We build loading cells for machine shops, where parts are lifted wet from lathes and mills. We need a small six-axis industrial arm made to our order, as bought-in arms keep us waiting for repairs.

1. It carries 10 kg, gripper included, with the load's centre up to 100 mm in front of the tool face. It can hold this at full reach for as long as a machine takes.
2. Reach from the swing axis to the wrist centre is 1,101 mm.
3. Every joint can turn at 200°/s or more. The tool returns to a point within ±0.03 mm.
4. The arm swings at least 150° each way. The wrist's roll has no dead sector. The tool turns at least 300° each way.
5. Coolant spray and chips: IP65.
6. The tool face is ISO 9409-1-31.5 with seven M5. Our benches have four M12 studs on a 250 mm square. Some machine beds have four M10 threads on a 174 mm square, and the arm must fit both.
7. Everything that stands on the bench weighs at most 80 kg. Plugs aside, the fixed part reaches at most 250 mm behind the swing axis.
8. Our cabinet stays. It has six three-phase 230 V motor channels (two of 4.2 A, one of 2.8 A, three of 1 A), 24 V brake outputs and a serial link for positions.
9. The gripper gets 24 V, six signals and two air lines near the tool. Nothing hangs outside the arm.
10. If control fails at full speed, the arm stops itself at the end of its range and needs no more than an inspection.
11. One fitter changes a damaged wrist at the cell within an hour. Zero is then found at every joint with our probe, which screws onto an M8 × 0.75 male thread and reads a moving pin.
12. We take 1,500 a year. This is a middle-priced product, and downtime costs us more than the arm.
13. The maker machines light-alloy castings and assembles by hand. It bores from one side at a time and has no line-boring machine.

# The design

**Holding 10 kg at full stretch**

The worst steady case is the arm stretched out level. I set the shoulder 25 mm in front of the swing axis, with a link of 560 mm and a forearm of 515 mm offset by 25 mm. The reach is then 25 + 560 + √(515² + 25²) = 1,101 mm. The tool face lies 90 mm further on and the load's centre another 100 mm.

About the shoulder (A2) the load asks 98 N × 1.265 m = 124 N m. I estimate 158 N m more for the links and their drives, so 282 N m in all. At the elbow (A3) it is 98 × 0.705 = 69 N m plus about 42, so 111 N m. With the wrist bent square, the load asks 98 × 0.19 = 18.6 N m of the roll axis (A4) and of the bend axis (A5).

The cabinet's currents set the motors: 750 W at A1 and A2, 500 W at A3 and 100 W at the other three. At 6,000 rpm and 200°/s or more, no ratio may exceed 180:1. A2 gets 160:1, which gives 225°/s and 2.4 N m × 160 × 0.75 = 288 N m. I rate it at 280, which the reducer bears. A3 at 100:1 gives 1.4 × 100 × 0.8 = 112 N m, rated at 110. Both fall about 1% short of the steady need.

Planetary reducers are cheaper, but one arc minute of play at 1.2 m is 0.35 mm at the tool. All six joints therefore have strain wave reducers, each with its own crossed roller bearing.

**Forks, and a way through for the lines**

The gripper's lines and the motor leads must run inside the arm as far as the wrist. At the shoulder I could use a hollow reducer on one side only. Its motor would then stand some 70 mm off the axis. Above or below, an 80 mm frame reaches 110 mm out, past a barrel that is 81 mm in half height. Along the link the room is 116 mm wide, and the motor with its shaft is 122 mm long. So the motor lies on the joint's axis, and column and link arm are forks: drive in the right cheek, a hollow steel journal in a ball bearing in the left. The harness goes through the journal. When A1 pulls its peak of 395 N m, two supports about 170 mm apart carry some 2.3 kN each.

The shop bores each fork from two sides, so the two seats never quite line up. At A2 and A3 the journal therefore has 0.3 mm of play in its pilot, finds its centre in the bearing, and is screwed down last. At A5 it has only 0.04 mm, so how far the seats there may stray has to be worked out.

At A1 a motor under the reducer would block the cable hole. It stands upright beside it inside the base, with a 32:40 belt to a hollow 80:1 reducer. That keeps the fixed part short.

At A4 the reducer is hollow too, with the motor 29 mm off the axis. Two 20-tooth pulleys of the 5 mm belt used elsewhere are 31.8 mm across at the pitch line and would collide, so a 20:38 spur pair drives it. With the reducer's 51:1 that makes 97:1, and 0.32 N m × 97 × 0.7 = 21.7 N m against 18.6 for the load and about 1 for the head. A5, at 101:1, has slightly more.

The A6 motor could sit in the swing head. Its 92 mm body behind the reducer would end 3 mm inside the head's skin, with no room for wall or plugs, and its leads would cross A5. I put the A5 and A6 motors across the wrist body instead, each with a 1:1 belt. A6 goes on through a cross shaft in the A5 journal and a ground mitre pair in oil.

The harness is tied on both sides of each joint that it crosses, A1 to A4. A4 twists it by 185° over 311 mm, or 595° a metre. The wires bear 900, the 3 mm air hoses only 600. A small board in the base turns the six resolvers' signals into the serial link.

**Castings, and what goes round them**

Links could be welded steel. A 3 mm steel wall weighs 23.6 kg/m², and every seat is then an extra welded ring. A 7 mm aluminium wall weighs 18.9 kg/m² with the seats cast on. In the link arm's slimmest section, about 110 × 93 mm, the A2 peak of 450 N m makes only 6 MPa, so in normal work stiffness and casting set the wall. A2's runaway asks up to 91 kN × 90 mm = 8.2 kN m, to be worked out with the new buffers. Base, column, link arm, elbow housing, wrist body and head are A356, gravity die cast. Their rooms are wider than their openings, so a steel core could not be drawn. Sand cores form them, and the outside has 2° of draft.

Covers are moulded in PC-ABS, and the connector box is die cast in A380. Shoulder screws seat on the metal and leave the foam gasket 1 mm thick from 1.5, so a cover can't be overtightened. Discs and journals are turned from C45. Pulleys, adapters and motor plates are 6061. Lip seals close the joints, with the A1 seal on a hardened sleeve because the column is aluminium.

**Stopping a runaway**

At 300°/s I estimate 400 J in the loaded, stretched arm. Polyurethane takes about 4 J a cm³, so A1 needs 100 cm³: with its end shoes, a buffer 100° long. Fixed in place, with a 30° lug on the column, it would leave 230° of swing, or 115° each way. So the lug drags the buffer along a channel in the base until it meets a base lug, and the swing is 170° each way with first touch at 172°.

A2 has two pads with 61 cm³ each, good for 244 J against some 205, and A3 two of 27 cm³, good for 108 J against 92. Two moulded saddles stop A5. A4 must pass a full turn, so a pin drags a steel slider along a slot, to 188° each way. That stop has no buffer. A6 has no lines inside and no stop.

**Building it, and taking the wrist off**

The column is built up with its reducer and lowered into the base. Belt and motor follow through the open bottom. Then come link arm, elbow housing and the sealed A4 drive, next boards and harness, then the wrist, which is built and run on the bench, and last the covers and the bench plate.

The wrist slips over a flange on the A4 output. Four M5 screws slanted at 50° draw it home with 4 × 8 kN × cos 50° = 20.6 kN. The joint opens at about 300 N m, and load and wrist at rest ask about 50. To remove it, the fitter takes off the air plate and the right cover, parts three plug pairs and two hoses, and undoes four screws. The head's oil stays in.

For zeroing, six cartridges with an M8 × 0.75 end each hold a sprung pin, which the probe pushes into a notch on the next link. At A6 two lines alone, read by eye to perhaps 0.5 mm on a 44 mm radius, would leave the tool 0.65° out, so they only bring the flange near its notch. Above or below the head the A6 cartridge would strike the wrist when A5 bends. It sits on the right, on a boss that reaches over the flange's rim. With A5 at 120° the boss is 54 mm from the wrist's middle and the wrist's side 50 mm, which leaves 4 mm.

**Against the list**

- Load: 10 kg is carried. Holding it for ever at full stretch, 100 mm out, is missed by about 1% at A2 and A3, so long waits there must go on the brakes, which need 282 / 160 = 1.8 N m at A2 and 1.1 N m at A3. Both that and the heat of the closed-in motors are to be tested. Accelerating there uses peak torque.
- Reach: met, 1,101 mm.
- Speed: met, 225°/s against 200 at the slowest joint, though not together with full load and full reach.
- Repeatability: to be tested. The spur pair's 0.1 mm of play gives 0.1 / 19 / 51 × 190 = 0.02 mm at the load's centre with the wrist bent square.
- Ranges: met. Swing ±170° against 150°, roll ±185° against 180°, tool ±350° against 300°. The new stops at A4 and A6 must leave at least ±180° and ±300°.
- IP65: to be tested.
- Interfaces: met. The tool face has seven M5 on 31.5 mm. The base has four holes for M10 on 174 mm, and a 300 mm steel plate takes it to the bench's M12 studs.
- Mass: met, about 71 kg of 80 with the plate.
- Room behind: met, 221 mm of 250.
- Cabinet: rated currents and 24 V brakes fit. Not shown are the peaks, which reach 4.2 × 395 / (2.4 × 100 × 0.75) = 9.2 A at A1 and 1 × 54 / (0.32 × 101 × 0.7) = 2.4 A at A5: can your channels give them, and which protocol has the serial link?
- Gripper lines: inside as far as the wrist body, where they come out some 250 mm behind the tool face. Missed from there on, as the gripper's own leads hang outside past A5 and A6. Taking them inside needs a new wrist with a hollow A6 drive and a rotary joint for air and current, as hoses that twist 300° at 600° a metre need 0.5 m, and A5 is 90 mm from the tool face. Do you want that, or will leads clipped to the head do, with a loose loop for the tool's turn? The hoses run at 595 of 600° a metre, so their life is to be tested.
- Runaway: to be tested at A5. Missed at A1: 25 kN at 83 mm brake the arm at 71 rad/s², so the load asks 10 × 71 × 1.29 × 0.376 = 344 N m of the wrist's joint, which opens at about 300. It needs a softer buffer or a stronger joint. Missed at A2: the pad has only some 4.5 mm of stroke, so the force peaks near 2 × 205 J / 4.5 mm = 91 kN, and pad, reducer and bearings may need renewing. Missed at A3 too: pads as thick give 2 × 92 J / 4.5 mm = 41 kN, too much for its smaller bearings. Both need buffers with a longer stroke, to be worked out from what reducers, bearings and wrist screws bear, at the cost of some range. Missed at A4, where a full-speed hit stretches the pin's hole, and at A6, which has no stop. A4 needs a larger drag stop with buffers, as its slot has no room for them, and A6 a buffered drag stop, which may take 50° each way of its ±350°. Only 1 mm parts head and tool flange, so the A6 stop must go round the outside, clear of the zero cartridge, and costs A5 some of its ±120°.
- Wrist change within an hour: to be tested.
- Zero by probe: all six joints have thread, pin and notch. The pin moves up to 3.1 mm: can your probe push and read that far?
- Cost: not costed; to be priced at 1,500 a year before release.
- Downtime: not shown. The reducers' life in your cycle has to be worked out.

I haven't drawn the new stops or a new wrist into the model below yet. I hold its release until A1's buffer or the wrist's joint is changed, until A2, A3, A4 and A6 have their new stops, and until you have answered on cabinet, probe and the gripper's leads, as a new wrist would change both stop and cartridge at A6.

design.py (build123d, millimetres) builds the pieces and their assembly, and ends with product, the parts list, where each made piece names the folder of its shop programs. Its other words: bodies: what moves as one, the first standing still; joins: how the copies of a body hold; joints: a tree, each at 0 in the pose drawn; stops: copies that meet at the end of a range; couples: gears, screws, belts and cables; followers: pushed along until they touch; springs: their two ends; order: each copy with the way it comes from, and how far; show: about six seconds of the product at work; stands: false if it is held, hung or bolted down; mounted: what a wall, door or bench holds; pushed: stays until it is moved on; yearly: how many are made in a year; spec: the ratings, loads, sizes and flows of such a product; drives: what moves each axis; tools: tool points with their payload; harnesses: wires and cables with their ends, holds and runs, cut to length; tolerances: datums, sizes and fits that matter, by piece. Part 1 of 5:

FILE: design.py
"""Six-axis industrial arm, 10 kg payload, 1101 mm reach.

Each link is drawn about its own joint: X along the link, Y to the robot's left. Drives sit on the right, cables on the left.
"""
from collections import defaultdict, namedtuple
from functools import cache
from math import acos, atan2, copysign, cos, degrees, hypot, pi, radians, sin, sqrt, tan

from build123d import *
from build123d import SkipClean


# ---------------------------------------------------------------- axes
SHOULDER_X, SHOULDER_Z, ARM_LENGTH, ELBOW_OFFSET, FOREARM_LENGTH, FLANGE_X = 25, 400, 560, 25, 515, 90
POSE = {"A1": 0, "A2": -55, "A3": 76, "A4": 3, "A5": 25, "A6": 0}
LIMITS = {"A1": (-170, 170), "A2": (-190, 45), "A3": (-120, 156), "A4": (-185, 185), "A5": (-120, 120), "A6": (-350, 350)}
MASTERING = {"A1": 0, "A2": -90, "A3": 90, "A4": 0, "A5": 0, "A6": 0}


def across(axis, angle):
    """Where a link stands in the one before it."""
    return {"A1": Rot(0, 0, -angle), "A2": Pos(SHOULDER_X, 0, SHOULDER_Z) * Rot(0, angle, 0), "A3": Pos(ARM_LENGTH, 0, 0) * Rot(0, angle, 0),
            "A4": Pos(FOREARM_LENGTH, 0, ELBOW_OFFSET) * Rot(-angle, 0, 0), "A5": Rot(0, angle, 0), "A6": Rot(-angle, 0, 0)}[axis]


# ---------------------------------------------------------------- skins
DRAFT, STOCK, LEAD_IN, GASKET = 2, 2, 0.5, 1
PLATE_SIDE, PLATE_T, PLATE_CORNER, ANCHOR_PITCH = 300, 20, 6, 250
BASE_R, BASE_TOP, BASE_WALL, BOX_BLEND, FOOT_BLEND = 106, 228, 8, 9, 5
FOOT_SIDE, FOOT_T, FOOT_CORNER, FOOT_PITCH, FOOT_SEAT = 208, 21, 12, 174, 19
BOX_BACK, BOX_HALF, BOX_LOW, BOX_HIGH, BOX_STEP_Z, BOX_STEP = 176, 72, 14, 212, 88, 2
HUB_FACE, CHEEK_INSIDE, CHEEK_FACE = 66, 68, 108  # half widths, alike at A2 and A3
COLUMN_FOOT, COLUMN_WALL, ARM_WALL, ELBOW_WALL, WRIST_WALL = BASE_TOP + 1, 8, 7, 5, 5
FOREARM_END = 320
WRIST_BACK = FOREARM_LENGTH - FOREARM_END - 1
WRIST_INSIDE, WRIST_FACE, HEAD_HALF, HEAD_END, HEAD_NECK_D, HEAD_NECK_X = 42, 58, 40.5, 75, 83, 71

# Sections: place along the link, lower and upper side, half width, corner radius.
COLUMN_ROWS = [(COLUMN_FOOT - STOCK, -106, 106, 106, 105), (250, -103, 104, 107.5, 92), (280, -87, 87, 110.5, 54), (312, -71, 79, 110.5, 27),
               (342, -64, 91, 110.5, 10), (372, -61, 106, 110.5, 6), (SHOULDER_Z, -60, 110, 110.5, 5)]
ARM_ROWS = [(0, -81, 81, 68.5, 7), (35, -74, 76, 68.5, 7), (75, -55, 68, 65, 10), (115, -50, 60, 57, 13), (170, -46, 54, 55, 14), (245, -43, 50, 55, 14),
            (290, -43, 50, 67, 17), (335, -48, 50, 101, 14), (365, -52, 52, 110.5, 7), (470, -62, 62, 110.5, 5), (ARM_LENGTH, -68, 68, 110.5, 5)]
ELBOW_ROWS = [(0, -63, 71, 68.5, 11), (50, -56, 77, 68, 20), (105, -39, 82, 62, 44), (180, -36, 84, 59.5, 56), (260, -34, 83, 58.5, 56.5),
              (FOREARM_END + STOCK, -32, 82, 57, 56)]
WRIST_ROWS = [(-WRIST_BACK - STOCK, -53, 53, 58.5, 47), (-180, -52, 52, 60.5, 33), (-158, -51, 51, 60.5, 14), (-110, -50, 50, 60.5, 7), (0, -49, 49, 60.5, 4.5)]
HEAD_ROWS = [(0, -43, 43, HEAD_HALF, 6), (28, -43, 43, HEAD_HALF, 15), (56, -43, 43, HEAD_HALF, 37), (HEAD_END + STOCK, -43, 43, 43, 42)]

# The gap of a fork: its floor in side view, the corners that close the outline, half width, root radius.
Gap = namedtuple("Gap", "floor beyond half root")
COLUMN_GAP = Gap([(-125, 304), (18, 307), (144, 204)], [(150, 505), (-85, 505)], CHEEK_INSIDE, 8)
ARM_GAP = Gap([(316, -105), (446, 105)], [(670, 115), (670, -115)], CHEEK_INSIDE, 30)
WRIST_GAP = Gap([(-102, -72), (-53.2, 0), (-102, 72)], [(70, 72), (70, -72)], WRIST_INSIDE, 4)

# Covers: radius at the joint (0: a rounded oblong), length behind it, half width and corner at the tail, height, its fall in degrees,
# width of the rounded flank, wall, screw size, how far the screws stand inside the edge, where they stand along the flanks, and whether the tail has one.
Cover = namedtuple("Cover", "radius length tail corner height fall flank wall screw inset stations tail_screw", defaults=[False])
COLUMN_COVER = Cover(84, 136, 35, 24, 30, 5, 28, 3, 4, 8, (-105,))
ARM_COVER = Cover(67, 208, 46, 22, 23, 1, 25, 3, 4, 8, (-72, -144))
LEFT_WRIST_COVER = Cover(47, 138, 45, 16, 14, 0, 11, 2.5, 3, 6, (-25, -71, -116))
RIGHT_WRIST_COVER = LEFT_WRIST_COVER._replace(radius=48.5, length=184, corner=41, inset=5, stations=(-25, -84, -143), tail_screw=True)
ELBOW_COVER = Cover(0, 76, 29, 10, 7, 0, 7, 2.5, 3, 5, (-22, 22))
SERVICE_COVER = ELBOW_COVER._replace(length=110, tail=36, corner=12, stations=(-38, 0, 38))  # over the plugs of the A2 and A4 motors
CONNECTOR_BOX = Cover(0, 118, 70, 12, 36, -9, 11, 4, 4, 7, (-33, 0, 33))
SCREW_LAND = 3  # what a cover keeps under its screw heads
COLUMN_COVER_LEAN = 15
HATCH_X, HATCH_Z, HOOD_Z = 68, 82, 151


def facing(origin, normal, x_dir=(1, 0, 0)):
    return Plane(origin=origin, x_dir=x_dir, z_dir=normal)


def sides(origin, x_dir=(1, 0, 0)):
    """Planes through a joint's middle that look to the left and to the right."""
    return facing(origin, (0, 1, 0), x_dir), facing(origin, (0, -1, 0), x_dir)


LEFT, RIGHT = sides((0, 0, 0))
COLUMN_SIDES = sides((SHOULDER_X, 0, SHOULDER_Z), (sin(radians(COLUMN_COVER_LEAN)), 0, cos(radians(COLUMN_COVER_LEAN))))
PRONG_SIDES = sides((ARM_LENGTH, 0, 0))
UP, DOWN = Plane.XY, facing((0, 0, 0), (0, 0, -1))
FRONT, BACK = facing((0, 0, 0), (1, 0, 0), (0, 0, 1)), facing((0, 0, 0), (-1, 0, 0), (0, 0, 1))
FOREARM = facing((0, 0, ELBOW_OFFSET), (1, 0, 0), (0, 0, 1))
HATCH, HOOD = facing((HATCH_X, 0, 0), (0, 0, 1)), facing((0, 0, HOOD_Z), (-1, 0, 0), (0, 0, 1))
ARM_SERVICE, ELBOW_SERVICE = sides((143, 0, 4))[1], sides((186, 0, 24))[1]
SERVICE_FACE, SERVICE_RIM, SERVICE_WINDOW, SERVICE_EARTH, SERVICE_EARTH_LEVEL = 57, 14, (94, 52, 8), (-40, -12), 50

# ---------------------------------------------------------------- screws and fits
PITCH = {3: 0.5, 4: 0.7, 5: 0.8, 6: 1, 8: 1.25, 10: 1.5, 12: 1.75}
CLEARANCE = {3: 3.4, 4: 4.5, 5: 5.5, 6: 6.6, 8: 9, 10: 11, 12: 13.5}
CAP_HEAD = {3: 5.5, 4: 7, 5: 8.5, 6: 10, 8: 13, 10: 16}
HEX_KEY = {3: 2.5, 4: 3, 5: 4, 6: 5, 8: 6, 10: 8}
SHOULDER_SCREWS = {3: (4, 6, 5), 4: (5, 7.5, 7)}  # diameter of shoulder and head, length of thread
PLATE_SCREWS = {3: (10, 7, 0.5), 5: (14, 10, 1)}  # in the motor plates' slots: length, and diameter and thickness of the captive washer
KEYS = {8: (3, 1.4), 11: (4, 1.8), 14: (5, 2.3), 25: (3, 1.4), 45: (4, 1.8)}  # by shaft: width, depth in the hub; DIN 6885 keys, in the sizes that motors and reducers come with
PLAY, WIDE_PLAY = 0.04, 0.09  # off a pilot's diameter, up to 100 and above
JOURNAL_PLAY = 0.3  # a fork is bored from two sides, so a journal finds its centre in its bearing before it is screwed down
TIGHT, RING_GRIP, PIN_GRIP, SEAL_GRIP = 0.1, 0.01, 0.02, 0.3  # interference of a plastic tube, a bearing ring, a pin and a rubber-cased seal
FLOAT, BARB = 0.5, 0.35  # end float each way of a support bearing; height of a cable guide's snap bead
SQUEEZE, FOAM_SQUEEZE = 0.2, 0.5  # of a rubber gasket under a plate, and of a foam one under a cover
DRILL_POINT = tan(radians(20)) / 2

Ring = namedtuple("Ring", "pcd count screw start", defaults=[0])


def polar(radius, angle):
    return radius * cos(radians(angle)), radius * sin(radians(angle))


def around(ring, centre=(0, 0)):
    spots = [polar(ring.pcd / 2, ring.start + 360 * k / ring.count) for k in range(ring.count)]
    return [(centre[0] + x, centre[1] + y) for x, y in spots]


def corners(dx, dy, centre=(0, 0)):
    return [(centre[0] + i * dx / 2, centre[1] + j * dy / 2) for i, j in ((1, 1), (-1, 1), (-1, -1), (1, -1))]


def shrunk(shaft):
    """The bore of a keyed hub that goes on warm."""
    return shaft - (0.06 if shaft > 30 else 0.02)


def sliding(shaft):
    """The F7 bore of a keyed hub that slides onto an h6 shaft, and is clamped by a screw."""
    return shaft + PLAY / 2


# ---------------------------------------------------------------- bought drives
Motor = namedtuple("Motor", "frame corner pilot flange ring shaft reach stator brake resolver")
MOTOR_80 = Motor(80, 104, 70, 8, Ring(90, 4, 5, 45), 14, 26, 60, 22, 44)
MOTOR_60 = Motor(60, 80, 50, 7, Ring(70, 4, 4, 45), 11, 24, 54, 22, 38)
MOTOR_40 = Motor(40, 53, 30, 4, Ring(45, 4, 3, 45), 8, 19, 52, 26, 32)
MOTOR_PILOT, RESOLVER_LENGTH, SOCKET_HEIGHT = 2.5, 14, 8

# Cup type: the housing's flange takes the motor, the output is the small face.
CupGear = namedtuple("CupGear", "flange flange_t body length pilot ring output output_ring ratio")
A2_GEAR = CupGear(138, 12, 113, 40, 100, Ring(125, 12, 6, 15), 78, Ring(55, 8, 10, COLUMN_COVER_LEAN + 22.5), 160)
A3_GEAR = CupGear(107, 10, 86, 32, 78, Ring(96, 10, 5), 58, Ring(42, 8, 8), 100)
# Hat type: a flange with through holes, and the toothed ring with tapped ones.
HatGear = namedtuple("HatGear", "flange flange_t ring spline spline_t spline_ring cup boss shaft bore ratio")
A1_GEAR = HatGear(142, 24, Ring(132, 12, 5, 15), 115, 20, Ring(100, 12, 5, 15), 82, 85, 45, 36, 80)
A4_GEAR = HatGear(80, 17, Ring(74, 12, 3), 64, 16, Ring(54, 8, 3), 44, 45, 25, 19, 50)
A5_GEAR = HatGear(80, 8, Ring(74, 12, 3, 15), 60, 21, Ring(54, 8, 3, 22.5), 44, 0, 8, 0, 100)
A6_GEAR = HatGear(70, 8, Ring(64, 8, 3, 22.5), 56, 18, Ring(48, 8, 3, 22.5), 36, 0, 8, 0, 80)
GEAR_PILOT, HUB_END = 3, 3
A1_COLLAR = A1_GEAR.shaft + 4  # of the cable tube, which the reducer's face shuts in

# Bearings and lip seals: bore, outside, width. The A4, A5 drive and A6 lips run on the hardened, ground output rings of their reducers.
A2_BEARING, A3_BEARING, A5_BEARING, SHAFT_BEARING = (100, 125, 13), (70, 90, 10), (55, 72, 9), (8, 16, 5)
A1_SEAL, A4_SEAL, A6_SEAL = (180, 200, 8), (A4_GEAR.spline, 85, 7), (A6_GEAR.spline, 72, 6)
A5_DRIVE_SEAL, A5_JOURNAL_SEAL, CROSS_SEAL, TUBE_SEAL = (A5_GEAR.spline, 68, 6), (64, 72, 4), (10, 14, 3), (18, 24, 3)

# ---------------------------------------------------------------- A1 and the base's inside
A1_OUT = BASE_TOP - 7
DECK_TOP = A1_OUT - A1_GEAR.flange_t - A1_GEAR.spline_t
DECK_LOW = DECK_TOP - 14
COLUMN_FLOOR = A1_OUT + 16
SPIGOT_D, SPIGOT_END, SLEEVE_GRIP = A1_SEAL[0] - 6, A1_OUT - GEAR_PILOT, 0.1  # the column's spigot wears a hardened sleeve for the seal
BELT_PITCH, PITCH_LINE, BELT_BACK, PULLEY_RIM = 5, 0.57, 1.7, 1.5
GROOVE_DEPTH, GROOVE_ROOT, GROOVE_FLARE, GROOVE_TIP = 2.2, 1.6, 6, 0.5  # HTD 5M
PULLEY_SCREW = 3  # a set screw on the key holds each pulley when its hub is warm
Pulley = namedtuple("Pulley", "teeth bore width boss screw_length")
A1_DRIVER, A1_DRIVEN, WRIST_PULLEY = Pulley(32, MOTOR_80.shaft, 16, 0, 6), Pulley(40, A1_GEAR.shaft, 16, 0, 4), Pulley(20, MOTOR_40.shaft, 9.5, 1, 6)
WRIST_DRIVER = WRIST_PULLEY._replace(boss=0)
A1_SPAN, A5_SPAN, A6_SPAN = 69.7, 132.5, 90  # belts of 320, 365 and 280
PILLAR, A1_PLATE_T = 25, 6
A1_MOTOR_FACE = DECK_LOW - PILLAR - A1_PLATE_T
A1_PULLEY_Z = DECK_LOW - PILLAR + 1
PILLARS = [(-38, 53), (-66, 51), (-66, -51), (-38, -53)]
A1_PLATE_OUTLINE = [(-112, -42), (-78, -61), (14, -66), (14, -28), (-26, -28), (-26, 62), (-78, 61), (-112, 42)]
BELT_TAKE_UP = 3
BRACKET_HOLES = [(0, -35), (0, -45)]
BASE_EARTH, OUTER_EARTH, OUTER_EARTH_Z = (68, 45), (-138, 0), BOX_HIGH + 4
EARTH_BOSS = (14, 16)  # diameter and height: it sheds water, and keeps the outer earth thread blind
BRACKET_T, BRACKET_W, BRACKET_Y, BRACKET_FOOT, BRACKET_DROP, BRACKET_TIE = 3, 24, -15, 36, 91, 84
# The A1 drag stop: a lug under the column takes a buffer along a greased channel and presses it against a lug of the base.
# The pad, 100 cm3 of polyurethane at 55 Shore D, takes the loaded arm's 400 J in a quarter of its length, at 25 kN.
A1_STOP_AT, COLUMN_LUG_HALF, PAD_HALF, SHOE_ANGLE, BASE_LUG_ANGLE = 172, 15, 40, 10, 34  # degrees
CHANNEL_IN, CHANNEL_OUT, CHANNEL_CORNER, BASE_LUG_TOP = A1_GEAR.flange / 2 + 1, 96, 5.5, DECK_TOP + 20
COLUMN_LUG_END, SHOE_HEIGHT, PAD_ROOM = BASE_LUG_TOP + 2, SPIGOT_END - DECK_TOP - 0.6, 1.4
A1_DRAG = A1_STOP_AT + COLUMN_LUG_HALF + SHOE_ANGLE + PAD_HALF - 180
CHANNEL_HALF = PAD_HALF + SHOE_ANGLE + A1_DRAG
BELLY, BELLY_RECESS, BELLY_DEPTH, BELLY_RING, BELLY_T = 180, 202, 8, Ring(190, 8, 4, 22.5), 2
DOWELS, DOWEL = [(92, -62), (-62, 92)], (6, 16)  # the base seats on them one way round only
DOWEL_HOLE, DIAMOND_LAND = 6.03, 1  # the second pin has the lands of DIN 6321 C
PANEL_Z, PANEL_SIZE, PANEL_T, PANEL_WINDOW = 54, (68, 136), 4, (44, 108)
PANEL_SCREWS = corners(52, 122)
MOTOR_SOCKET, MOTOR_SOCKET_HOLE, MOTOR_SOCKET_SCREWS = (0, 17), (35, 52), (32, 70)  # cut-out and screws of a size 6B bulkhead housing
SIGNAL_SOCKETS, AIR_PORTS = [(13, -33), (-13, -33)], [(8.5, -48.5), (-8.5, -48.5)]
BOARD_Z, BOARD_SIZE, BOARD_T, BOARD_RIB, STANDOFF = 153, (72, 102), 1.6, 144, 8
BOARD_HOLES = corners(45, 92, (8.5, 0))
MEMORY_SIZE, MEMORY_AT = (54, 20), (8.5, -41)

# ---------------------------------------------------------------- A2 and A3, alike but for their size
Pivot = namedtuple("Pivot", "gear motor out bore disc disc_ring hat bearing seal journal_bore journal_pilot journal_ring retainer_ring tongue ears cover oil_plugs")
# The A2 output stands still in the column. Three ways lead through it into the cup: filler and vent on top, level, and drain at the bottom.
OIL_PORTS, OIL_WAY = [polar(33.5, COLUMN_COVER_LEAN + angle) for angle in (0, 135, 180)], 6
SHOULDER = Pivot(A2_GEAR, MOTOR_80, 116, 142, 160, Ring(151, 12, 5, 15), 132, A2_BEARING, (100, 120, 6), 78, 82, Ring(91, 8, 4, 22.5), Ring(132, 4, 3, 45), 22,
                 (), COLUMN_COVER, OIL_PORTS)
ELBOW = Pivot(A3_GEAR, MOTOR_60, 110, 110, 127, Ring(118, 12, 4, 15), 102, A3_BEARING, (70, 85, 8), 48, 52, Ring(61, 6, 4, 30), Ring(98, 4, 3, 45), 100,
              ((-132, 17), (-132, -17)), ARM_COVER, ())
COLUMN_EARTH, CUSHION = polar(76.5, 160), (24, 8, 1.5)
ADAPTER_T, DISC_RIM, DISC_WEB, BEARING_TOP, JOURNAL_LIP, RETAINER_T, HUB_WALL, RIM_WIDTH = 12, 8, 9, 90, 2, 2, 12, 13.5
DISC_BORE, O_RING_CORD, O_RING_GROOVE, O_RING_AT = 24, 2, (1.5, 2.8), 3
DRIVE_SEAL_T, DRIVE_SEAL_SEAT = 8, CHEEK_FACE - DISC_RIM - 13


def adapter_seat(pivot):
    return pivot.out - pivot.gear.length - pivot.gear.flange_t - ADAPTER_T


# ---------------------------------------------------------------- A4
A4_OUT, A4_FLANGE_D, A4_FLANGE_BORE, A4_COLLAR_T = WRIST_BACK + 8, A4_SEAL[1] - 1, 36, 3
WRIST_JOINT, WRIST_OPENING, WRIST_DOWEL, WRIST_DOWEL_AT = WRIST_BACK - 8, 56, (4, 10), (36, 0)
WRIST_BOLT, WRIST_BOLT_Y, WRIST_BOLT_SLANT, WRIST_BOLT_GRIP, WRIST_BOLTS = (5, 20), 35, 50, 9, [(10, 0), (-10, 0)]
WRIST_LUG = (10, 33, 17)  # behind those screws: thickness, where it starts from the middle, half height
WRIST_TIE, TIE_GROOVE = 186, 5  # the harness is tied to a tongue of the cable tube, and stays with the forearm
CASE_D, CASE_WALL, CASE_FLOOR, CASE_GRIP, LEDGE_BORE, LEDGE_T = 107, 6, 23, 31, 84, 14
CASE_BACK = FOREARM_LENGTH - A4_OUT - A4_GEAR.flange_t - A4_GEAR.spline_t - CASE_FLOOR
CASE_LENGTH, CASE_SEAL_SEAT = FOREARM_END - 4 - CASE_BACK, FOREARM_LENGTH - A4_OUT - 0.5 - A4_SEAL[2] - CASE_BACK
LEDGE = facing((CASE_BACK, 0, ELBOW_OFFSET), (1, 0, 0), (0, -1, 0))  # the gear case is bolted and dowelled to it, with its motor on the left
SPUR_MODULE, PINION_TEETH, WHEEL_TEETH, SPUR_FACE, SPUR_LENGTH, BACKLASH = 1, 20, 38, 6, 12, 0.05
A4_SPAN = SPUR_MODULE * (PINION_TEETH + WHEEL_TEETH) / 2
PINION_HUB, PINION_SCREW = 17, (3, 3)  # the hub ends flush with the motor's shaft; a set screw with thread lock clamps it on the key
CASE_RING = Ring(96, 8, 4)
CASE_BOLTS, A4_BOLTS = ([(x, y) for x, y in around(ring) if x > 0 or abs(y) > 1] for ring in (CASE_RING, A4_GEAR.ring))  # the motor takes one place of each ring
CASE_DOWEL, CASE_DOWEL_AT = (5, 12), polar(CASE_RING.pcd / 2, 22.5)
# The spur pair, 6.1 m/s at most, runs in 6 cm3 of the reducer's grease in a close, sealed chamber; nipple and outlet lie behind the service cover.
GREASE_PORTS, GREASE_THREAD = [polar(17.5, side * 60) for side in (1, -1)], (6, 5)
# The A4 drag stop: a pin in the wrist takes a slider along a slot in the gear case, to 188 degrees each way.
SLIDER_R, SLIDER_HALF, A4_DRAG, SLOT_DEPTH, STOP_PIN, STOP_REACH = 48, 7, 22, 5, (6, 14), 4.7

# ---------------------------------------------------------------- A5 and A6, inside
WRIST_FLOOR, WRIST_WEB, WRIST_REAR_WALL = 50, 44, WRIST_JOINT - 6
WRIST_PLATE, WRIST_PLATE_SCREWS = (42, 62, 4), (30, 52)
A5_OUT = WRIST_FLOOR - A5_GEAR.spline_t
HEAD_FLOOR, HEAD_CHAMBER, HEAD_BORE, HEAD_SEAT, HEAD_LID_T = A5_OUT - 7, 63, 37, 34.5, 8
A5_JOURNAL_D, A5_JOURNAL_RING, A5_SEAL_SEAT = A5_JOURNAL_SEAL[0], Ring(45, 8, 3), WRIST_INSIDE + 1
A5_BEARING_SEAT = A5_SEAL_SEAT + A5_JOURNAL_SEAL[2] + FLOAT
A5_RETAINER_SEAT, A5_RETAINER_T, A5_JOURNAL_BOSS = A5_BEARING_SEAT + A5_BEARING[2], 1, 26  # a ring under the journal's screws holds the inner ring
WRIST_PULLEY_Y, WRIST_EARTH = WRIST_FACE + 2, (-90, 27)
PLUG_WINDOW = (-173, -146, 43, 6)  # back, front, height, corner: the wrist's plugs are drawn out through it
MITRE_MODULE, MITRE_TEETH, MITRE_FACE, MITRE_BACK, MITRE_HUB, MITRE_SHIM = 2, 16, 6, 28.5, 20, 0.5
INNER_RING_BOSS, MITRE_SHAFT_END, END_WASHER = 10.5, 11.2, (12, 1.5)  # an end screw holds each mitre gear against its shim and shoulder
# The ground mitre pair, 9.8 m/s at most, dips in 70 cm3 of ISO VG 150 gear oil. With A4 at 90 degrees the upper plug in the head's back fills, and the lower drains.
HEAD_PLUGS, HEAD_PLUG_SEAT = [(0, side * 16) for side in (1, -1)], 43
A6_OUT = FLANGE_X - 12
A6_SEAT = A6_OUT - A6_GEAR.flange_t - A6_GEAR.spline_t
TOOL_D, TOOL_SPIGOT, TOOL_BORE, TOOL_STEP, TOOL_RING = 88, 40, 20, 4, Ring(31.5, 8, 5)  # ISO 9409-1-31.5: 7 x M5, one 5 H7
AIR_PLATE, AIR_PLATE_AT, AIR_PLATE_SEAT, AIR_PLATE_SCREWS, AIR_OUTLETS = (36, 42, 8), (-171, 0), 51, (26, 32), [(5, 6), (5, -6)]
AIR_WINDOW, AIR_WINDOW_X = (19, 30, 4.5), 1
USER_SOCKET, USER_THREAD = (-152, -33), (16, 1.5)


# ---------------------------------------------------------------- buffers and zero marks
def on_floor(gap, k, share):
    """A plane on the k-th slope of a fork's floor, looking into the gap; its Y leads away from the floor's crest."""
    (x0, z0), (x1, z1) = gap.floor[k:k + 2]
    normal = Vector(z0 - z1, 0, x1 - x0)
    way = 1 if normal.dot(Vector(gap.beyond[0][0] + gap.beyond[1][0] - 2 * x0, 0, gap.beyond[0][1] + gap.beyond[1][1] - 2 * z0)) > 0 else -1
    return facing((x0 + share * (x1 - x0), 0, z0 + share * (z1 - z0)), normal * way, (0, way * (-1) ** k, 0))


def on_crotch(x, z, angle):
    """A flat on an edge of the link arm's fork, square to the forearm where that meets it."""
    along, up = polar(1, angle)
    return facing((x, 0, z), (along, 0, up), (0, 1, 0))


# Overrun at full speed with the rated load brings 205 J at A2, 92 J at A3 and 7 J at A5. As at A1, polyurethane takes 4 J a cm3.
BUFFERS = {  # each meets the next link about one degree past the range
    "column": [on_floor(COLUMN_GAP, 0, 0.46).offset(-8), on_floor(COLUMN_GAP, 1, 0.25).offset(-8)],
    "link arm": [on_crotch(406, 56.5, 31), on_crotch(340.3, -33.7, -66.5)],
    "wrist": [on_floor(WRIST_GAP, 0, 0.53), on_floor(WRIST_GAP, 1, 0.47)],
}
PADS, PAD_HEIGHT, PAD_BACKING, PAD_BULGE = {"column": (100, 36), "link arm": (56, 30)}, 20, 2, 5
PAD_FLOOR, PAD_RIB, PAD_RIB_Y = 13, 8, 26  # the column's pads lie in draining pockets, on ribs that stand on its floor
ARM_RIB = (98, 14, 16)  # place, thickness and height of the rib inside the link arm where it meets them
ANVILS = [(100, 148, 73, 90), (196, 245, -45, -26)]  # from, to, low, high: the forearm's wall is thicker where it meets the link arm's pads
CROTCH_FLAT, CROTCH_WALL = (86, 72), 15.5  # cut back round a pad of the link arm, so that the forearm can squeeze it fully
# The A5 buffer is a saddle: two blocks that fit the head's shoulders, and a strap for its screws
A5_STOP_AT, SADDLE_SPAN, SADDLE_BLOCK, SADDLE_STRAP, SADDLE_HOLES = 120.7, 62, (18, 14), (9, SCREW_LAND + GASKET), [(25, 0), (-25, 0)]


def pad_holes(body):
    return [(side * (PADS[body][0] / 2 - 7), 0) for side in (1, -1)]


def on_side(y, radius, angle):
    """A plane on a link's side, whose X leads away from the joint."""
    x, z = polar(radius, angle)
    return facing((x, y, z), (0, y, 0), (x, 0, z))


# At an axis's mastering angle the probe pushes the pin of a cartridge in one link into a notch in the other.
# The link with the cartridge, the notch's place on the other link, and the pin's slant to that face.
Mark = namedtuple("Mark", "carrier notch slant")
MARKS = {
    "A1": Mark("column", facing((1 - BASE_R, 0, BASE_TOP), (0, 0, 1), (-1, 0, 0)), 35),
    "A2": Mark("column", on_side(-HUB_FACE, 77, 90), 35),
    "A3": Mark("link arm", on_side(HUB_FACE, 60, 15), 35),
    "A4": Mark("wrist", facing((FOREARM_END, 0, ELBOW_OFFSET + 56), (1, 0, 0), (0, 0, 1)), 70),
    "A5": Mark("wrist", on_side(HEAD_HALF, 40, -30), 35),
    "A6": Mark("head", facing((A6_OUT + 1.5, -TOOL_D / 2, 0), (0, -1, 0), (-1, 0, 0)), 70),
}
A6_MARK, MARK_WIDTH = -65, 2  # a line on the flange's rim and one on the head bring A6 near its notch
NOTCH_DEPTH, NOTCH_ANGLE, NOTCH_ENDS = 1, 120, (-2.2, 0.5)
CARTRIDGE_THREAD, CARTRIDGE_LENGTH, CARTRIDGE_COLLAR, CARTRIDGE_TOP, CARTRIDGE_FLATS, CARTRIDGE_REACH = 6, 6, (10.5, 2.5), 9, 9, 15
PROBE_THREAD, THREAD_RELIEF, CAP_TOP = (8, 0.75), 2, 10.5  # the probe screws on M8x0.75 down to the collar, in place of a cap
# The cartridges seat on cast faces, so each pin rests well back from the other link and has stroke to spare
GAUGE_D, GAUGE_HEAD, GAUGE_TIP, GAUGE_POINT, GAUGE_CLEAR, GAUGE_CLIP = 2.5, (4, 1), 0.4, 50, 1.7, (1.9, 4.5, 0.5)  # the clip: DIN 6799
SPRING_D, SPRING_WIRE, SPRING_SEAT, SPRING_FITTED, SPRING_FREE = 3.6, 0.3, 1.5, 6.5, 7.5


def mark_face(axis):
    """The notch's plane as the link with the cartridge sees it."""
    step = across(axis, MASTERING[axis])
    return (step.inverse() if axis in ("A1", "A4") else step) * MARKS[axis].notch.location


def cartridge_seat(axis):
    return Plane(mark_face(axis) * Rot(0, 90 - MARKS[axis].slant, 0) * Pos(0, 0, CARTRIDGE_REACH))


def gauge_stroke(axis):
    """Until the pin's tip lies on both flanks of the notch."""
    slant = radians(MARKS[axis].slant)
    return round(GAUGE_CLEAR + (NOTCH_DEPTH - GAUGE_TIP / 2 * hypot(cos(slant), 1 / tan(radians(NOTCH_ANGLE / 2)))) / sin(slant), 2)


# ---------------------------------------------------------------- machined features; levels run along the plane's normal
Flat = namedtuple("Flat", "plane level x0 x1 half")
Seat = namedtuple("Seat", "plane d floor top lead at", defaults=[0, (0, 0)])
Spigot = namedtuple("Spigot", "plane d clear floor top")
Pocket = namedtuple("Pocket", "plane outline floor top")
Holes = namedtuple("Holes", "plane points top d depth kind", defaults=["drill"])  # drill, flat, ream
Threads = namedtuple("Threads", "plane points top d depth pitch", defaults=[None])
Notch = namedtuple("Notch", "plane")


def oblong(length, width, corner, at=(0, 0)):
    with BuildSketch() as outline, Locations(at):
        RectangleRounded(length, width, corner)
    return outline.sketch.face()


def sector(inner, outer, half, middle=0, corner=0):
    """Part of a ring, so many degrees to each side of its middle."""
    angles = (middle - half, middle, middle + half)
    with BuildSketch() as outline:
        with BuildLine():
            arcs = [ThreePointArc(*[polar(radius, angle) for angle in angles]) for radius in (outer, inner)]
            Line(arcs[0] @ 1, arcs[1] @ 1)
            Line(arcs[1] @ 0, arcs[0] @ 0)
        make_face()
        if corner:
            fillet(outline.vertices(), corner)
    return outline.sketch.face()


def arc_slot(width, half):
    """On the motor's side of the A4 gear case."""
    path = Edge.make_circle(SLIDER_R, start_angle=180 - half, end_angle=180 + half)
    with BuildSketch() as outline:
        SlotArc(path, width)
    return outline.sketch.face()


def slotted(at, screw):
    """A screw's slot for tensioning a belt."""
    with BuildSketch() as outline, Locations(at):
        SlotCenterToCenter(BELT_TAKE_UP, CLEARANCE[screw])
    return outline.sketch.face()


def spun(points):
    """A body of revolution about Z from (radius, z) points."""
    with BuildPart() as body:
        with BuildSketch(Plane.XZ):
            Polygon(*points, align=None)
        revolve(axis=Axis.Z)
    return body.part


def pilot_hole(threads):
    """Diameter and depth of the drilling for a thread."""
    pitch = threads.pitch or PITCH[threads.d]
    return threads.d - pitch, threads.depth + 2.5 * pitch


def cutters(cut):
    """What a feature takes away."""
    if isinstance(cut, Notch):
        half = (NOTCH_DEPTH + 0.2) * tan(radians(NOTCH_ANGLE / 2))
        cone = spun([(0, -NOTCH_DEPTH), (half, 0.2), (0, 0.2)])
        with BuildPart() as vee:
            with BuildSketch(Plane.YZ.offset(NOTCH_ENDS[0])):
                Polygon((0, -NOTCH_DEPTH), (half, 0.2), (-half, 0.2), align=None)
            extrude(amount=NOTCH_ENDS[1] - NOTCH_ENDS[0])
            with Locations(*[(x, 0) for x in NOTCH_ENDS]):
                add(cone)
        return [cut.plane.location * vee.part]
    if isinstance(cut, (Flat, Pocket)):
        with BuildPart() as prism:
            if isinstance(cut, Flat):
                with BuildSketch(cut.plane.offset(cut.level)), Locations(((cut.x0 + cut.x1) / 2, 0)):
                    Rectangle(cut.x1 - cut.x0, 2 * cut.half)
                extrude(amount=10)
            else:
                with BuildSketch(cut.plane.offset(cut.floor)):
                    add(cut.outline)
                extrude(amount=cut.top - cut.floor + 1)
        return [prism.part]
    r, top = cut.d / 2, cut.top
    if isinstance(cut, Seat):
        mouth = [(r, top - cut.lead), (r + cut.lead + 0.2, top + 0.2)] if cut.lead else [(r, top + 0.2)]
        tool, spots = spun([(0, cut.floor), (r, cut.floor), *mouth, (0, top + 0.2)]), [cut.at]
    elif isinstance(cut, Spigot):
        tool, spots = spun([(r, cut.floor), (cut.clear / 2, cut.floor), (cut.clear / 2, top + 1), (r - 2, top + 1), (r, top - 1)]), [(0, 0)]
    elif isinstance(cut, Threads):
        d, depth = pilot_hole(cut)
        tool = spun([(0, top - depth - DRILL_POINT * d), (d / 2, top - depth), (d / 2, top - cut.depth), (r, top - cut.depth), (r, top + 0.3), (0, top + 0.3)])
        spots = cut.points
    else:
        low = top - cut.depth
        point = {"flat": [(0, low)], "drill": [(0, low - DRILL_POINT * cut.d)], "ream": [(0, low - 1 - DRILL_POINT * (cut.d - 0.2)), (r - 0.1, low - 1), (r - 0.1, low)]}
        tool, spots = spun([*point[cut.kind], (r, low), (r, top + 0.3), (0, top + 0.3)]), cut.points
    return [cut.plane.location * Pos(*spot) * tool for spot in spots]


def machine(cuts):
    """Takes the features out of the part that is being built: faces, pockets and seats one by one, then all holes."""
    drilled = []
    for cut in cuts.values():
        if isinstance(cut, Threads) or isinstance(cut, Holes) and cut.kind != "flat":
            drilled += cutters(cut)
        else:
            add(cutters(cut), mode=Mode.SUBTRACT, clean=False)
    if drilled:
        add(drilled, mode=Mode.SUBTRACT, clean=False)


# A turned piece: its outside and its bore as (radius, z) from the low end up, and grooves as (diameter, from, to).
Turned = namedtuple("Turned", "outside inside grooves", defaults=[(), ()])


def stepped(start, *steps, bore=False, lead=LEAD_IN):
    """A profile of (diameter, up to z) steps, with a lead-in on every edge that stands out; a slight rise is a ramp."""
    way, points = -1 if bore else 1, []
    for k, (d, end) in enumerate(steps):
        r = d / 2
        rise = way * (d - steps[k - 1][0])
        first = k == 0 or rise > 4 * lead
        last = k == len(steps) - 1 or way * (d - steps[k + 1][0]) > 4 * lead
        points += [(r - way * lead, start), (r, start + lead)] if first else [(r, start + lead if rise > 0 else start)]
        points += [(r, end - lead), (r - way * lead, end)] if last else [(r, end)]
        start = end
    return points


def turned(shape):
    inside = shape.inside or [(0, shape.outside[0][1]), (0, shape.outside[-1][1])]
    with BuildPart() as body:
        add(spun([*shape.outside, *reversed(inside)]))
        for d, low, high in shape.grooves:
            add(spun([(d / 2, low), (d, low), (d, high), (d / 2, high)]), mode=Mode.SUBTRACT)
    return body.part


def drum(plane, d, low, high):
    return plane.location * spun([(0, low), (d / 2, low), (d / 2, high), (0, high)])


def prism(plane, outline, low, high):
    return cutters(Pocket(plane, outline, low, high - 1))[0]


def block(x0, x1, y0, y1, z0, z1):
    return Solid.make_box(x1 - x0, y1 - y0, z1 - z0, Plane((x0, y0, z0)))


def keyway(shaft, low, high):
    width, depth = KEYS[shaft]
    return block(0, shaft / 2 + depth, -width / 2, width / 2, low, high)


# ================================================================ sculpted bodies
def section(x, low, high, half, corner):
    """A rounded oblong across X whose upper and lower sides fall away from the parting at y = 0."""
    ridge, edge = ((half - corner) * tan(radians(DRAFT)), corner * tan(radians(DRAFT)))
    with BuildSketch(Plane.YZ.offset(x)) as outline:
        Polygon((0, low - ridge), (half, low + edge), (half, high - edge), (0, high + ridge), (-half, high - edge), (-half, low + edge), align=None)
        fillet([v for v in outline.vertices() if abs(v.X) > 1], corner)
    return outline.sketch.face()


def evenly(rows, step):
    """Rows at even steps, on curves that pass through the given ones, level at both ends, and never overshoot."""
    rates = [[(v - u) / (b[0] - a[0]) for u, v in zip(a, b)] for a, b in zip(rows, rows[1:])]
    level = [1, 0, 0, 0, 0]
    slopes = [level, *([2 * p * q / (p + q) if p * q > 0 else 0 for p, q in zip(a, b)] for a, b in zip(rates, rates[1:])), level]
    length = rows[-1][0] - rows[0][0]
    count = max(round(length / step), 10)
    for i in range(count + 1):
        x = rows[0][0] + length * i / count
        k = max(j for j in range(len(rows) - 1) if rows[j][0] <= x)
        span = rows[k + 1][0] - rows[k][0]
        t = (x - rows[k][0]) / span
        yield [(1 + 2 * t) * (1 - t) ** 2 * a + t * (1 - t) ** 2 * span * p + t * t * (3 - 2 * t) * b + t * t * (t - 1) * span * q
               for a, b, p, q in zip(rows[k], rows[k + 1], slopes[k], slopes[k + 1])]


def trunk(rows, wall=0, barrels=(), step=16):
    """A smooth body through the rows, or the room inside its wall. barrels: the ends (0, -1) that close in a half drum about Y."""
    rows = [(x, low + wall, high - wall, half - wall, max(corner - wall, 4)) for x, low, high, half, corner in rows]
    sections = [section(*row) for row in evenly(rows, step)]
    with BuildPart() as body:
        loft(sections)
        for end in barrels:
            x, middle = rows[end][0], (rows[end][1] + rows[end][2]) / 2
            upper = sections[end].split(Plane.XY.offset(middle))
            revolve(upper, Axis((x, 0, middle), (0, 1 if end else -1, 0)), 180)
    return body.part


def fork_gap(gap, wall=0):
    """What is left free between a fork's cheeks; with a wall, the same grown by that much."""
    with BuildPart() as body:
        with BuildSketch(Plane.XZ) as side_view:
            Polygon(*gap.floor, *gap.beyond, align=None)
            fillet(side_view.vertices(), gap.root + 10)
            if wall:
                offset(amount=wall)
        extrude(amount=gap.half + wall, both=True)
        fillet([edge for face in body.faces().filter_by(Plane.XZ) for edge in face.edges()], gap.root + wall)
    return body.part


def flank(cover, inset):
    """A cover's straight edge: from the tail's corner to where it meets the round end."""
    corner, radius = (inset - cover.length, cover.tail - inset), cover.radius - inset
    angle = atan2(corner[1], corner[0]) - acos(radius / hypot(*corner))
    return corner, (radius * cos(angle), radius * sin(angle))


def cover_outline(cover, inset=0):
    corner = max(cover.corner - inset, 4)
    with BuildSketch() as outline:
        if cover.radius:
            (x0, y0), (x1, y1) = flank(cover, inset)
            with BuildLine():
                Polyline((x1, y1), (x0, y0), (x0, -y0), (x1, -y1))
                ThreePointArc((x1, -y1), (cover.radius - inset, 0), (x1, y1))
            make_face()
            fillet(outline.vertices().group_by(Axis.X)[0], corner)
        else:
            RectangleRounded(cover.length - 2 * inset, 2 * (cover.tail - inset), corner)
    return outline.sketch.face()


def cover_screws(cover):
    """Each screw's place, and the direction in which its notch opens. The three round the joint come first."""
    if not cover.radius:
        return [(x, side * (cover.tail - cover.inset), side * 90) for x in cover.stations for side in (1, -1)]
    (x0, y0), (x1, y1) = flank(cover, cover.inset)
    spread = 90 if cover.screw == 4 else 58
    return ([(*polar(cover.radius - cover.inset, angle), angle) for angle in (0, spread, -spread)]
            + [(x, side * (y0 + (y1 - y0) * (x - x0) / (x1 - x0)), side * degrees(atan2(y1, x1))) for x in cover.stations for side in (1, -1)]
            + [(x0, 0, 180)] * cover.tail_screw)


def cover_holes(cover):
    return [screw[:2] for screw in cover_screws(cover)]


def crown(cover, wall=0):
    """A cover's outer body, or the room under it: an elliptic flank up to a flat top that falls toward the tail."""
    angles = [radians(a) for a in range(6, 77, 14)]
    layers = []
    for angle in angles:
        rise = (sin(angle) - sin(angles[0])) / (sin(angles[-1]) - sin(angles[0]))
        inset = wall + (cover.flank - wall) * (cos(angles[0]) - cos(angle))
        layers.append(Pos(0, 0, (cover.height - wall) * rise) * Rot(0, -cover.fall * rise, 0) * cover_outline(cover, inset))
    with BuildPart() as body:
        loft(layers)
    return body.part


def notches(cover, wall=0):
    """The open pockets that the screw heads lie in; with a wall, the bosses round them."""
    reach = 24
    with BuildPart() as notch:
        with BuildSketch(Plane.XY.offset(-1 if wall else SCREW_LAND)):
            with Locations((reach / 2, 0)):
                SlotCenterToCenter(reach, SHOULDER_SCREWS[cover.screw][1] + 0.5 + 2 * wall)
        extrude(amount=cover.height + 10, taper=-DRAFT)
    return [Pos(x, y) * Rot(0, 0, angle) * notch.part for x, y, angle in cover_screws(cover)]


@cache
def cover_outside(cover):
    with BuildPart() as body:
        add(crown(cover))
        add(notches(cover), mode=Mode.SUBTRACT)
        with BuildSketch(), Locations(*cover_holes(cover)):
            Circle(CLEARANCE[SHOULDER_SCREWS[cover.screw][0]] / 2)
        extrude(amount=SCREW_LAND, taper=-DRAFT, mode=Mode.SUBTRACT)
    return body.part


@cache
def cover_room(cover):
    with BuildPart() as room:
        add(crown(cover, cover.wall))
        add(notches(cover, cover.wall * 0.8), mode=Mode.SUBTRACT)
    return room.part


def cover_shell(cover):
    with BuildPart() as shell:
        add(cover_outside(cover))
        add(cover_room(cover), mode=Mode.SUBTRACT)
    return shell.part


# ================================================================ castings: outside, sand core, machining
PRINT = 16  # how far a core stands out of its opening
CENTRE = [(0, 0)]


BASE_BRIDGES = [(-104, side * 55, 52) for side in (1, -1)]
ARM_BRIDGE, ELBOW_BRIDGE, FOREARM_BRIDGE = (122, 20, 0), (18, -7, 42), (82, 30, 8)  # cast bridges that the harness is tied to
BRIDGE_D, BRIDGE_SPAN = 6, 18


def tie_bridge(at, legs=(0, 0, 1), reach=(-90, 90)):
    """A short bar along X, on legs that run to the walls."""
    posts = [drum(facing(Vector(at) + (end * BRIDGE_SPAN / 2, 0, 0), legs), BRIDGE_D + 1, *reach) for end in (1, -1)]
    return [drum(facing(at, (1, 0, 0), (0, 0, 1)), BRIDGE_D, -BRIDGE_SPAN / 2, BRIDGE_SPAN / 2), *posts]


def cartridge_boss(axis):
    nose = polar(CARTRIDGE_REACH, MARKS[axis].slant)[0] - 1
    with BuildPart() as boss:
        with BuildSketch(Plane(mark_face(axis)).offset(-0.5)), Locations(((nose - 4) / 2, 0)):
            SlotCenterToCenter(nose + 4, 14)
        extrude(amount=17, taper=DRAFT)
        split(bisect_by=cartridge_seat(axis), keep=Keep.BOTTOM)
    return boss.part


def cartridge_thread(axis):
    return {f"{axis} cartridge thread": Threads(cartridge_seat(axis), CENTRE, 0, CARTRIDGE_THREAD, CARTRIDGE_REACH + 3)}


def zero_notch(axis):
    return {f"{axis} zero notch": Notch(MARKS[axis].notch)}


def buffer_threads(body):
    spots, d, depth = (pad_holes(body), 4, 9.5) if body in PADS else (SADDLE_HOLES, 3, WRIST_WALL + 1.5)
    return {f"buffer thread {k + 1}": Threads(plane, spots, 0, d, depth) for k, plane in enumerate(BUFFERS[body])}


def buffer_boss(plane):
    """Builds up the edge of the link arm's fork behind a buffer; the core forms its face."""
    length, width = PADS["link arm"]
    with BuildPart() as boss:
        with BuildSketch(Plane.YZ), Locations((0, -16)):
            RectangleRounded(width + 3, 40, 3)
        extrude(amount=length / 2 + 1, both=True, taper=DRAFT)
    return plane.location * boss.part


def pad_pocket(plane, wall=0):
    """The room for a pad of the column and its bulge, which runs out downhill; with a wall, the metal round it."""
    length, width = (side + 2 * PAD_BULGE for side in PADS["column"])
    with BuildPart() as pocket:
        with BuildSketch(Plane.YZ) as side_view:
            Polygon((-width / 2, 0), (width / 2, 0), (width / 2 + 24, 12), (-width / 2 - 3, 12), align=None)
            fillet(side_view.vertices().group_by(Axis.Y)[0], 4)
            if wall:
                offset(amount=wall)
        extrude(amount=length / 2 + min(wall, COLUMN_WALL), both=True)
    return plane.location * pocket.part


def pad_ribs():
    """They leave the middle free for the harness."""
    return [block(x0, x1, y - PAD_RIB / 2, y + PAD_RIB / 2, COLUMN_FOOT, SHOULDER_Z) for x0, x1 in ((-BASE_R, -42), (28, BASE_R)) for y in (PAD_RIB_Y, -PAD_RIB_Y)]

def arm_ribs():
    x, thickness, height = ARM_RIB
    _, low, high, half, _ = min(evenly(ARM_ROWS, 2), key=lambda row: abs(row[0] - x))
    return [block(x - thickness / 2, x + thickness / 2, -half, half, z, z + ARM_WALL + height) for z in (low, high - ARM_WALL - height)]


def service_pad(plane):
    with BuildPart() as pad:
        with BuildSketch(plane.offset(SERVICE_FACE - SERVICE_RIM - 2)):
            add(cover_outline(SERVICE_COVER, -1.5))
        extrude(amount=SERVICE_RIM + 2 + STOCK, taper=DRAFT)
    return pad.part


def service_rim(plane):
    return prism(plane, cover_outline(SERVICE_COVER, -7), SERVICE_FACE - SERVICE_RIM, SERVICE_FACE + 8)


def service_window(plane):
    return prism(plane, oblong(*SERVICE_WINDOW), SERVICE_FACE - SERVICE_RIM - 2, SERVICE_FACE + PRINT + 4)


def earth_tab(plane):
    return prism(plane, oblong(20, 10, 4.5, (SERVICE_EARTH[0] - 5, SERVICE_EARTH[1])), SERVICE_EARTH_LEVEL - 9, SERVICE_EARTH_LEVEL + STOCK)


def service_cuts(plane):
    return {"service cover face": Pocket(plane, cover_outline(SERVICE_COVER, -2), SERVICE_FACE, SERVICE_FACE + 7),
            "service cover threads": Threads(plane, cover_holes(SERVICE_COVER), SERVICE_FACE, 3, 7),
            "earth spot face": Holes(plane, [SERVICE_EARTH], SERVICE_EARTH_LEVEL + 3, 12, 3, "flat"),
            "earth thread": Threads(plane, [SERVICE_EARTH], SERVICE_EARTH_LEVEL, 4, 11)}


def retainer_screws(pivot):
    return [*around(pivot.retainer_ring), *pivot.ears]


def cheek_bosses(pivot, planes):
    """The rings round a fork's bores, the rims under its covers and the posts under a long tongue."""
    posts = [drum(planes[0].shift_origin(planes[0].from_local_coords(ear)), 10, CHEEK_INSIDE, BEARING_TOP + STOCK) for ear in pivot.ears]
    return posts + [solid for plane in planes for solid in (drum(plane, pivot.disc + 6, CHEEK_INSIDE - 4, CHEEK_FACE + 8),
                                                            prism(plane, cover_outline(pivot.cover, -3), CHEEK_FACE - 13, CHEEK_FACE + 6))]


def cheek_openings(pivot, planes, window):
    left, right = planes
    out = CHEEK_FACE + PRINT
    return [prism(left, cover_outline(pivot.cover, RIM_WIDTH + STOCK), BEARING_TOP + STOCK, out), drum(left, pivot.seal[1] - 2 * STOCK, CHEEK_INSIDE - 2, CHEEK_FACE),
            drum(right, pivot.gear.flange - STOCK, CHEEK_INSIDE - 2, out), prism(right, window, BEARING_TOP, out)]


def cheek_cuts(pivot, planes):
    """A fork's machining: support bearing on the left, output disc on the right."""
    left, right = planes
    cover, screws, shoulder = pivot.cover, cover_holes(pivot.cover), BEARING_TOP - pivot.bearing[2] - 2 * FLOAT
    span = (-cover.length - 30, cover.radius + 6, cover.radius + 6)
    return {
        "left cover face": Flat(left, CHEEK_FACE, *span),
        "cable window": Pocket(left, cover_outline(cover, RIM_WIDTH), BEARING_TOP, CHEEK_FACE),
        "bearing seat": Seat(left, pivot.bearing[1], shoulder, BEARING_TOP, LEAD_IN),
        "seal seat": Seat(left, pivot.seal[1], CHEEK_INSIDE + 2, shoulder, LEAD_IN),
        "retainer threads": Threads(left, retainer_screws(pivot), BEARING_TOP, 3, 7),
        "left cover threads": Threads(left, screws, CHEEK_FACE, cover.screw, 9.5),
        "right cover face": Flat(right, CHEEK_FACE, *span),
        "disc recess": Seat(right, pivot.disc + 0.5, CHEEK_FACE - DISC_RIM, CHEEK_FACE),
        "drive seal seat": Seat(right, pivot.bore, DRIVE_SEAL_SEAT, CHEEK_FACE - DISC_RIM, LEAD_IN),
        "drive passage": Seat(right, pivot.gear.flange + 0.8, CHEEK_INSIDE - 1, DRIVE_SEAL_SEAT),
        "disc threads": Threads(right, around(pivot.disc_ring), CHEEK_FACE - DISC_RIM, pivot.disc_ring.screw, 14),
        "right cover threads": Threads(right, screws[3:], CHEEK_FACE, cover.screw, 9.5),
    }


def hub_bosses(pivot):
    return [drum(RIGHT, pivot.gear.flange + 20, adapter_seat(pivot) - 14, HUB_FACE + 8), drum(LEFT, pivot.bearing[0] + 12, HUB_FACE - HUB_WALL, HUB_FACE + 8)]


def hub_openings(pivot):
    out = HUB_FACE + PRINT
    return [drum(RIGHT, pivot.motor.corner + 5, 20, HUB_FACE), drum(RIGHT, pivot.gear.flange - 2 * STOCK, adapter_seat(pivot) + STOCK, out),
            drum(LEFT, pivot.journal_pilot - 2 * STOCK, 40, out)]


def hub_cuts(pivot):
    """The inner link's machining: journal on the left, drive on the right."""
    ring = pivot.gear.ring
    return {
        "left hub face": Flat(LEFT, HUB_FACE, -90, 95, 90),
        "journal pilot": Seat(LEFT, pivot.journal_pilot, HUB_FACE - HUB_WALL - 1, HUB_FACE, LEAD_IN),
        "journal threads": Threads(LEFT, around(pivot.journal_ring), HUB_FACE, 4, HUB_WALL + 2),
        "right hub face": Flat(RIGHT, HUB_FACE, -90, 95, 90),
        "adapter seat": Seat(RIGHT, pivot.gear.flange, adapter_seat(pivot), HUB_FACE, 2 * LEAD_IN),
        "reducer threads": Threads(RIGHT, around(ring), adapter_seat(pivot), ring.screw, 16.5),
    }


def earth_boss():
    return Pos(*OUTER_EARTH) * drum(UP, EARTH_BOSS[0], OUTER_EARTH_Z - EARTH_BOSS[1], OUTER_EARTH_Z + STOCK)


def on_drum(body, blend):
    """A body on the base's drum, with a blend all round where they meet."""
    def is_joint(edge):
        x, y, z = edge @ 0.5
        return abs(hypot(x, y) - BASE_R) < 0.01 and 0 < z < BASE_TOP and y < -0.1

    with BuildPart() as both:
        add([drum(UP, 2 * BASE_R, -1, BASE_TOP + STOCK), body])
        split(bisect_by=Plane.XZ)
        fillet([edge for edge in both.edges() if is_joint(edge)], blend)
        mirror(about=Plane.XZ)
    return both.part


@cache
def base_outside():
    foot = FOOT_SIDE / 2
    with BuildPart() as body:
        add(on_drum(Solid.extrude(section(-foot - 10, -STOCK, FOOT_T, foot + 10, 1), (FOOT_SIDE + 20, 0, 0)), FOOT_BLEND))
        extrude(FRONT.location * section(-10, 2 - foot, foot - 2, foot, FOOT_CORNER), 45, (0, 0, 1), mode=Mode.INTERSECT)
        for low, high, half in ((BOX_LOW, HOOD_Z, BOX_HALF), (BOX_STEP_Z, BOX_HIGH, BOX_HALF + BOX_STEP)):
            add(on_drum(Solid.extrude(section(-BOX_BACK - STOCK, low, high, half, 10), (BOX_BACK - 40, 0, 0)), BOX_BLEND))
        add(earth_boss())
    return body.part


@cache
def base_core():
    inside, belly, deck, neck = BASE_R - BASE_WALL, BELLY / 2 - STOCK, A1_GEAR.boss / 2 - STOCK, CHANNEL_OUT - 1.5
    back, half = BOX_BACK - 14, BOX_HALF - BASE_WALL
    with BuildPart() as core:
        with BuildSketch(Plane.XZ) as half_section:
            Polygon((0, -PRINT), (belly, -PRINT), (belly, FOOT_T + 2), (inside, FOOT_T + 6), (inside, DECK_LOW - STOCK), (deck, DECK_LOW - STOCK), (deck, DECK_TOP + STOCK),
                    (neck, DECK_TOP + STOCK), (neck, BASE_TOP + PRINT), (0, BASE_TOP + PRINT), align=None)
            fillet(half_section.vertices().group_by(Axis.X)[-1], 5)
        revolve(axis=Axis.Z)
        extrude(section(-back, BOX_LOW + 12, DECK_LOW - 4, half, 8), back - 60, (1, 0, 0))
        extrude(section(-back, HOOD_Z - 20, BOX_HIGH - BASE_WALL, half, 6), back - BASE_R - 1, (1, 0, 0))
        for side in (1, -1):
            add(prism(BACK, oblong(90, 34, 4, (BOARD_Z + 22, side * 57)), BOARD_RIB - 10, BOARD_RIB + STOCK), mode=Mode.SUBTRACT)
            lug = sector(CHANNEL_IN - 1.5, BASE_R, BASE_LUG_ANGLE / 2, side * (184 - CHANNEL_HALF - BASE_LUG_ANGLE / 2))
            add(prism(UP, lug, DECK_TOP, BASE_LUG_TOP + STOCK), mode=Mode.SUBTRACT)
        add(prism(BACK, oblong(10, 30, 4.5, (BASE_EARTH[0], BASE_EARTH[1] + 10)), BOARD_RIB - 9, BOARD_RIB + STOCK), mode=Mode.SUBTRACT)
        add(earth_boss(), mode=Mode.SUBTRACT)
        for at in BASE_BRIDGES:
            add(tie_bridge(at, (0, at[1], 0), (-3.5, 12)), mode=Mode.SUBTRACT)
        add(prism(HOOD, oblong(96, 108, 5), back - 2, BOX_BACK + PRINT))
        add(prism(BACK, oblong(*PANEL_WINDOW, 5, (PANEL_Z, 0)), back - 2, BOX_BACK + PRINT))
    return core.part


def base_cuts():
    board = [(BOARD_Z + x, y) for x, y in BOARD_HOLES]
    feet = corners(FOOT_PITCH, FOOT_PITCH)
    return {
        "mounting face": Flat(DOWN, 0, -110, 110, 110),
        "bottom plate recess": Seat(DOWN, BELLY_RECESS, -BELLY_DEPTH, 0),
        "bottom opening": Seat(DOWN, BELLY, -FOOT_T - 5, -BELLY_DEPTH),
        "spot faces under the deck": Holes(DOWN, around(A1_GEAR.spline_ring) + PILLARS, 3 - DECK_LOW, 13, 3, "flat"),
        "foot holes": Holes(DOWN, feet, 0, CLEARANCE[10], FOOT_T + 3),
        "locating holes": Holes(DOWN, mirrored(DOWELS), 0, DOWEL_HOLE, 9, "ream"),
        "bottom plate threads": Threads(DOWN, around(BELLY_RING), -BELLY_DEPTH, 4, 9),
        "top face": Flat(UP, BASE_TOP, -110, 110, 110),
        "seal seat": Seat(UP, A1_SEAL[1], BASE_TOP - A1_SEAL[2], BASE_TOP, 2 * LEAD_IN),
        "stop chamber": Seat(UP, 2 * CHANNEL_OUT + 1, BASE_LUG_TOP, BASE_TOP - A1_SEAL[2]),
        "deck": Seat(UP, 2 * CHANNEL_IN, DECK_TOP, BASE_LUG_TOP),
        "stop channel": Pocket(UP, sector(CHANNEL_IN - 6, CHANNEL_OUT, CHANNEL_HALF, 180, CHANNEL_CORNER), DECK_TOP, BASE_LUG_TOP),
        **zero_notch("A1"),
        "reducer pilot": Seat(UP, A1_GEAR.boss, DECK_LOW - 3, DECK_TOP, LEAD_IN),
        "foot spot faces": Holes(UP, feet, FOOT_SEAT + 5, 22, 5, "flat"),
        "reducer holes": Holes(UP, around(A1_GEAR.spline_ring), DECK_TOP, CLEARANCE[5], 17),
        "pillar threads": Threads(UP, PILLARS, DECK_TOP, 5, 16),
        "outer earth spot face": Holes(UP, [OUTER_EARTH], OUTER_EARTH_Z + 3, EARTH_BOSS[0] + 8, 3, "flat"),
        "outer earth thread": Threads(UP, [OUTER_EARTH], OUTER_EARTH_Z, 4, 9),
        "rear face": Flat(BACK, BOX_BACK, BOX_LOW - 6, BOX_HIGH + 6, BOX_HALF + 4),
        "standoff spot faces": Holes(BACK, board, BOARD_RIB + 3, 8, 3, "flat"),
        "standoff threads": Threads(BACK, board, BOARD_RIB, 3, 7),
        "connector box threads": Threads(HOOD, cover_holes(CONNECTOR_BOX), BOX_BACK, 4, 9.5),
        "connector plate threads": Threads(BACK, [(PANEL_Z + x, y) for x, y in PANEL_SCREWS], BOX_BACK, 4, 9.5),
        "earth spot face": Holes(BACK, [BASE_EARTH], BOARD_RIB + 3, 12, 3, "flat"),
        "earth thread": Threads(BACK, [BASE_EARTH], BOARD_RIB, 4, 11),
    }


def make_base():
    with BuildPart() as base:
        add(base_outside())
        add(base_core(), mode=Mode.SUBTRACT)
        machine(base_cuts())
    return base.part


def column_lug():
    return prism(UP, sector(CHANNEL_IN, SPIGOT_D / 2 - 1.5, COLUMN_LUG_HALF, corner=1), COLUMN_LUG_END - STOCK, SPIGOT_END + 1)


@cache
def column_outside():
    with BuildPart() as body:
        add(FRONT.location * trunk(COLUMN_ROWS, barrels=[-1], step=7.2))
        add([drum(UP, SPIGOT_D + 2 * STOCK, SPIGOT_END, COLUMN_FOOT), column_lug(), cartridge_boss("A1"), cartridge_boss("A2")])
    return body.part
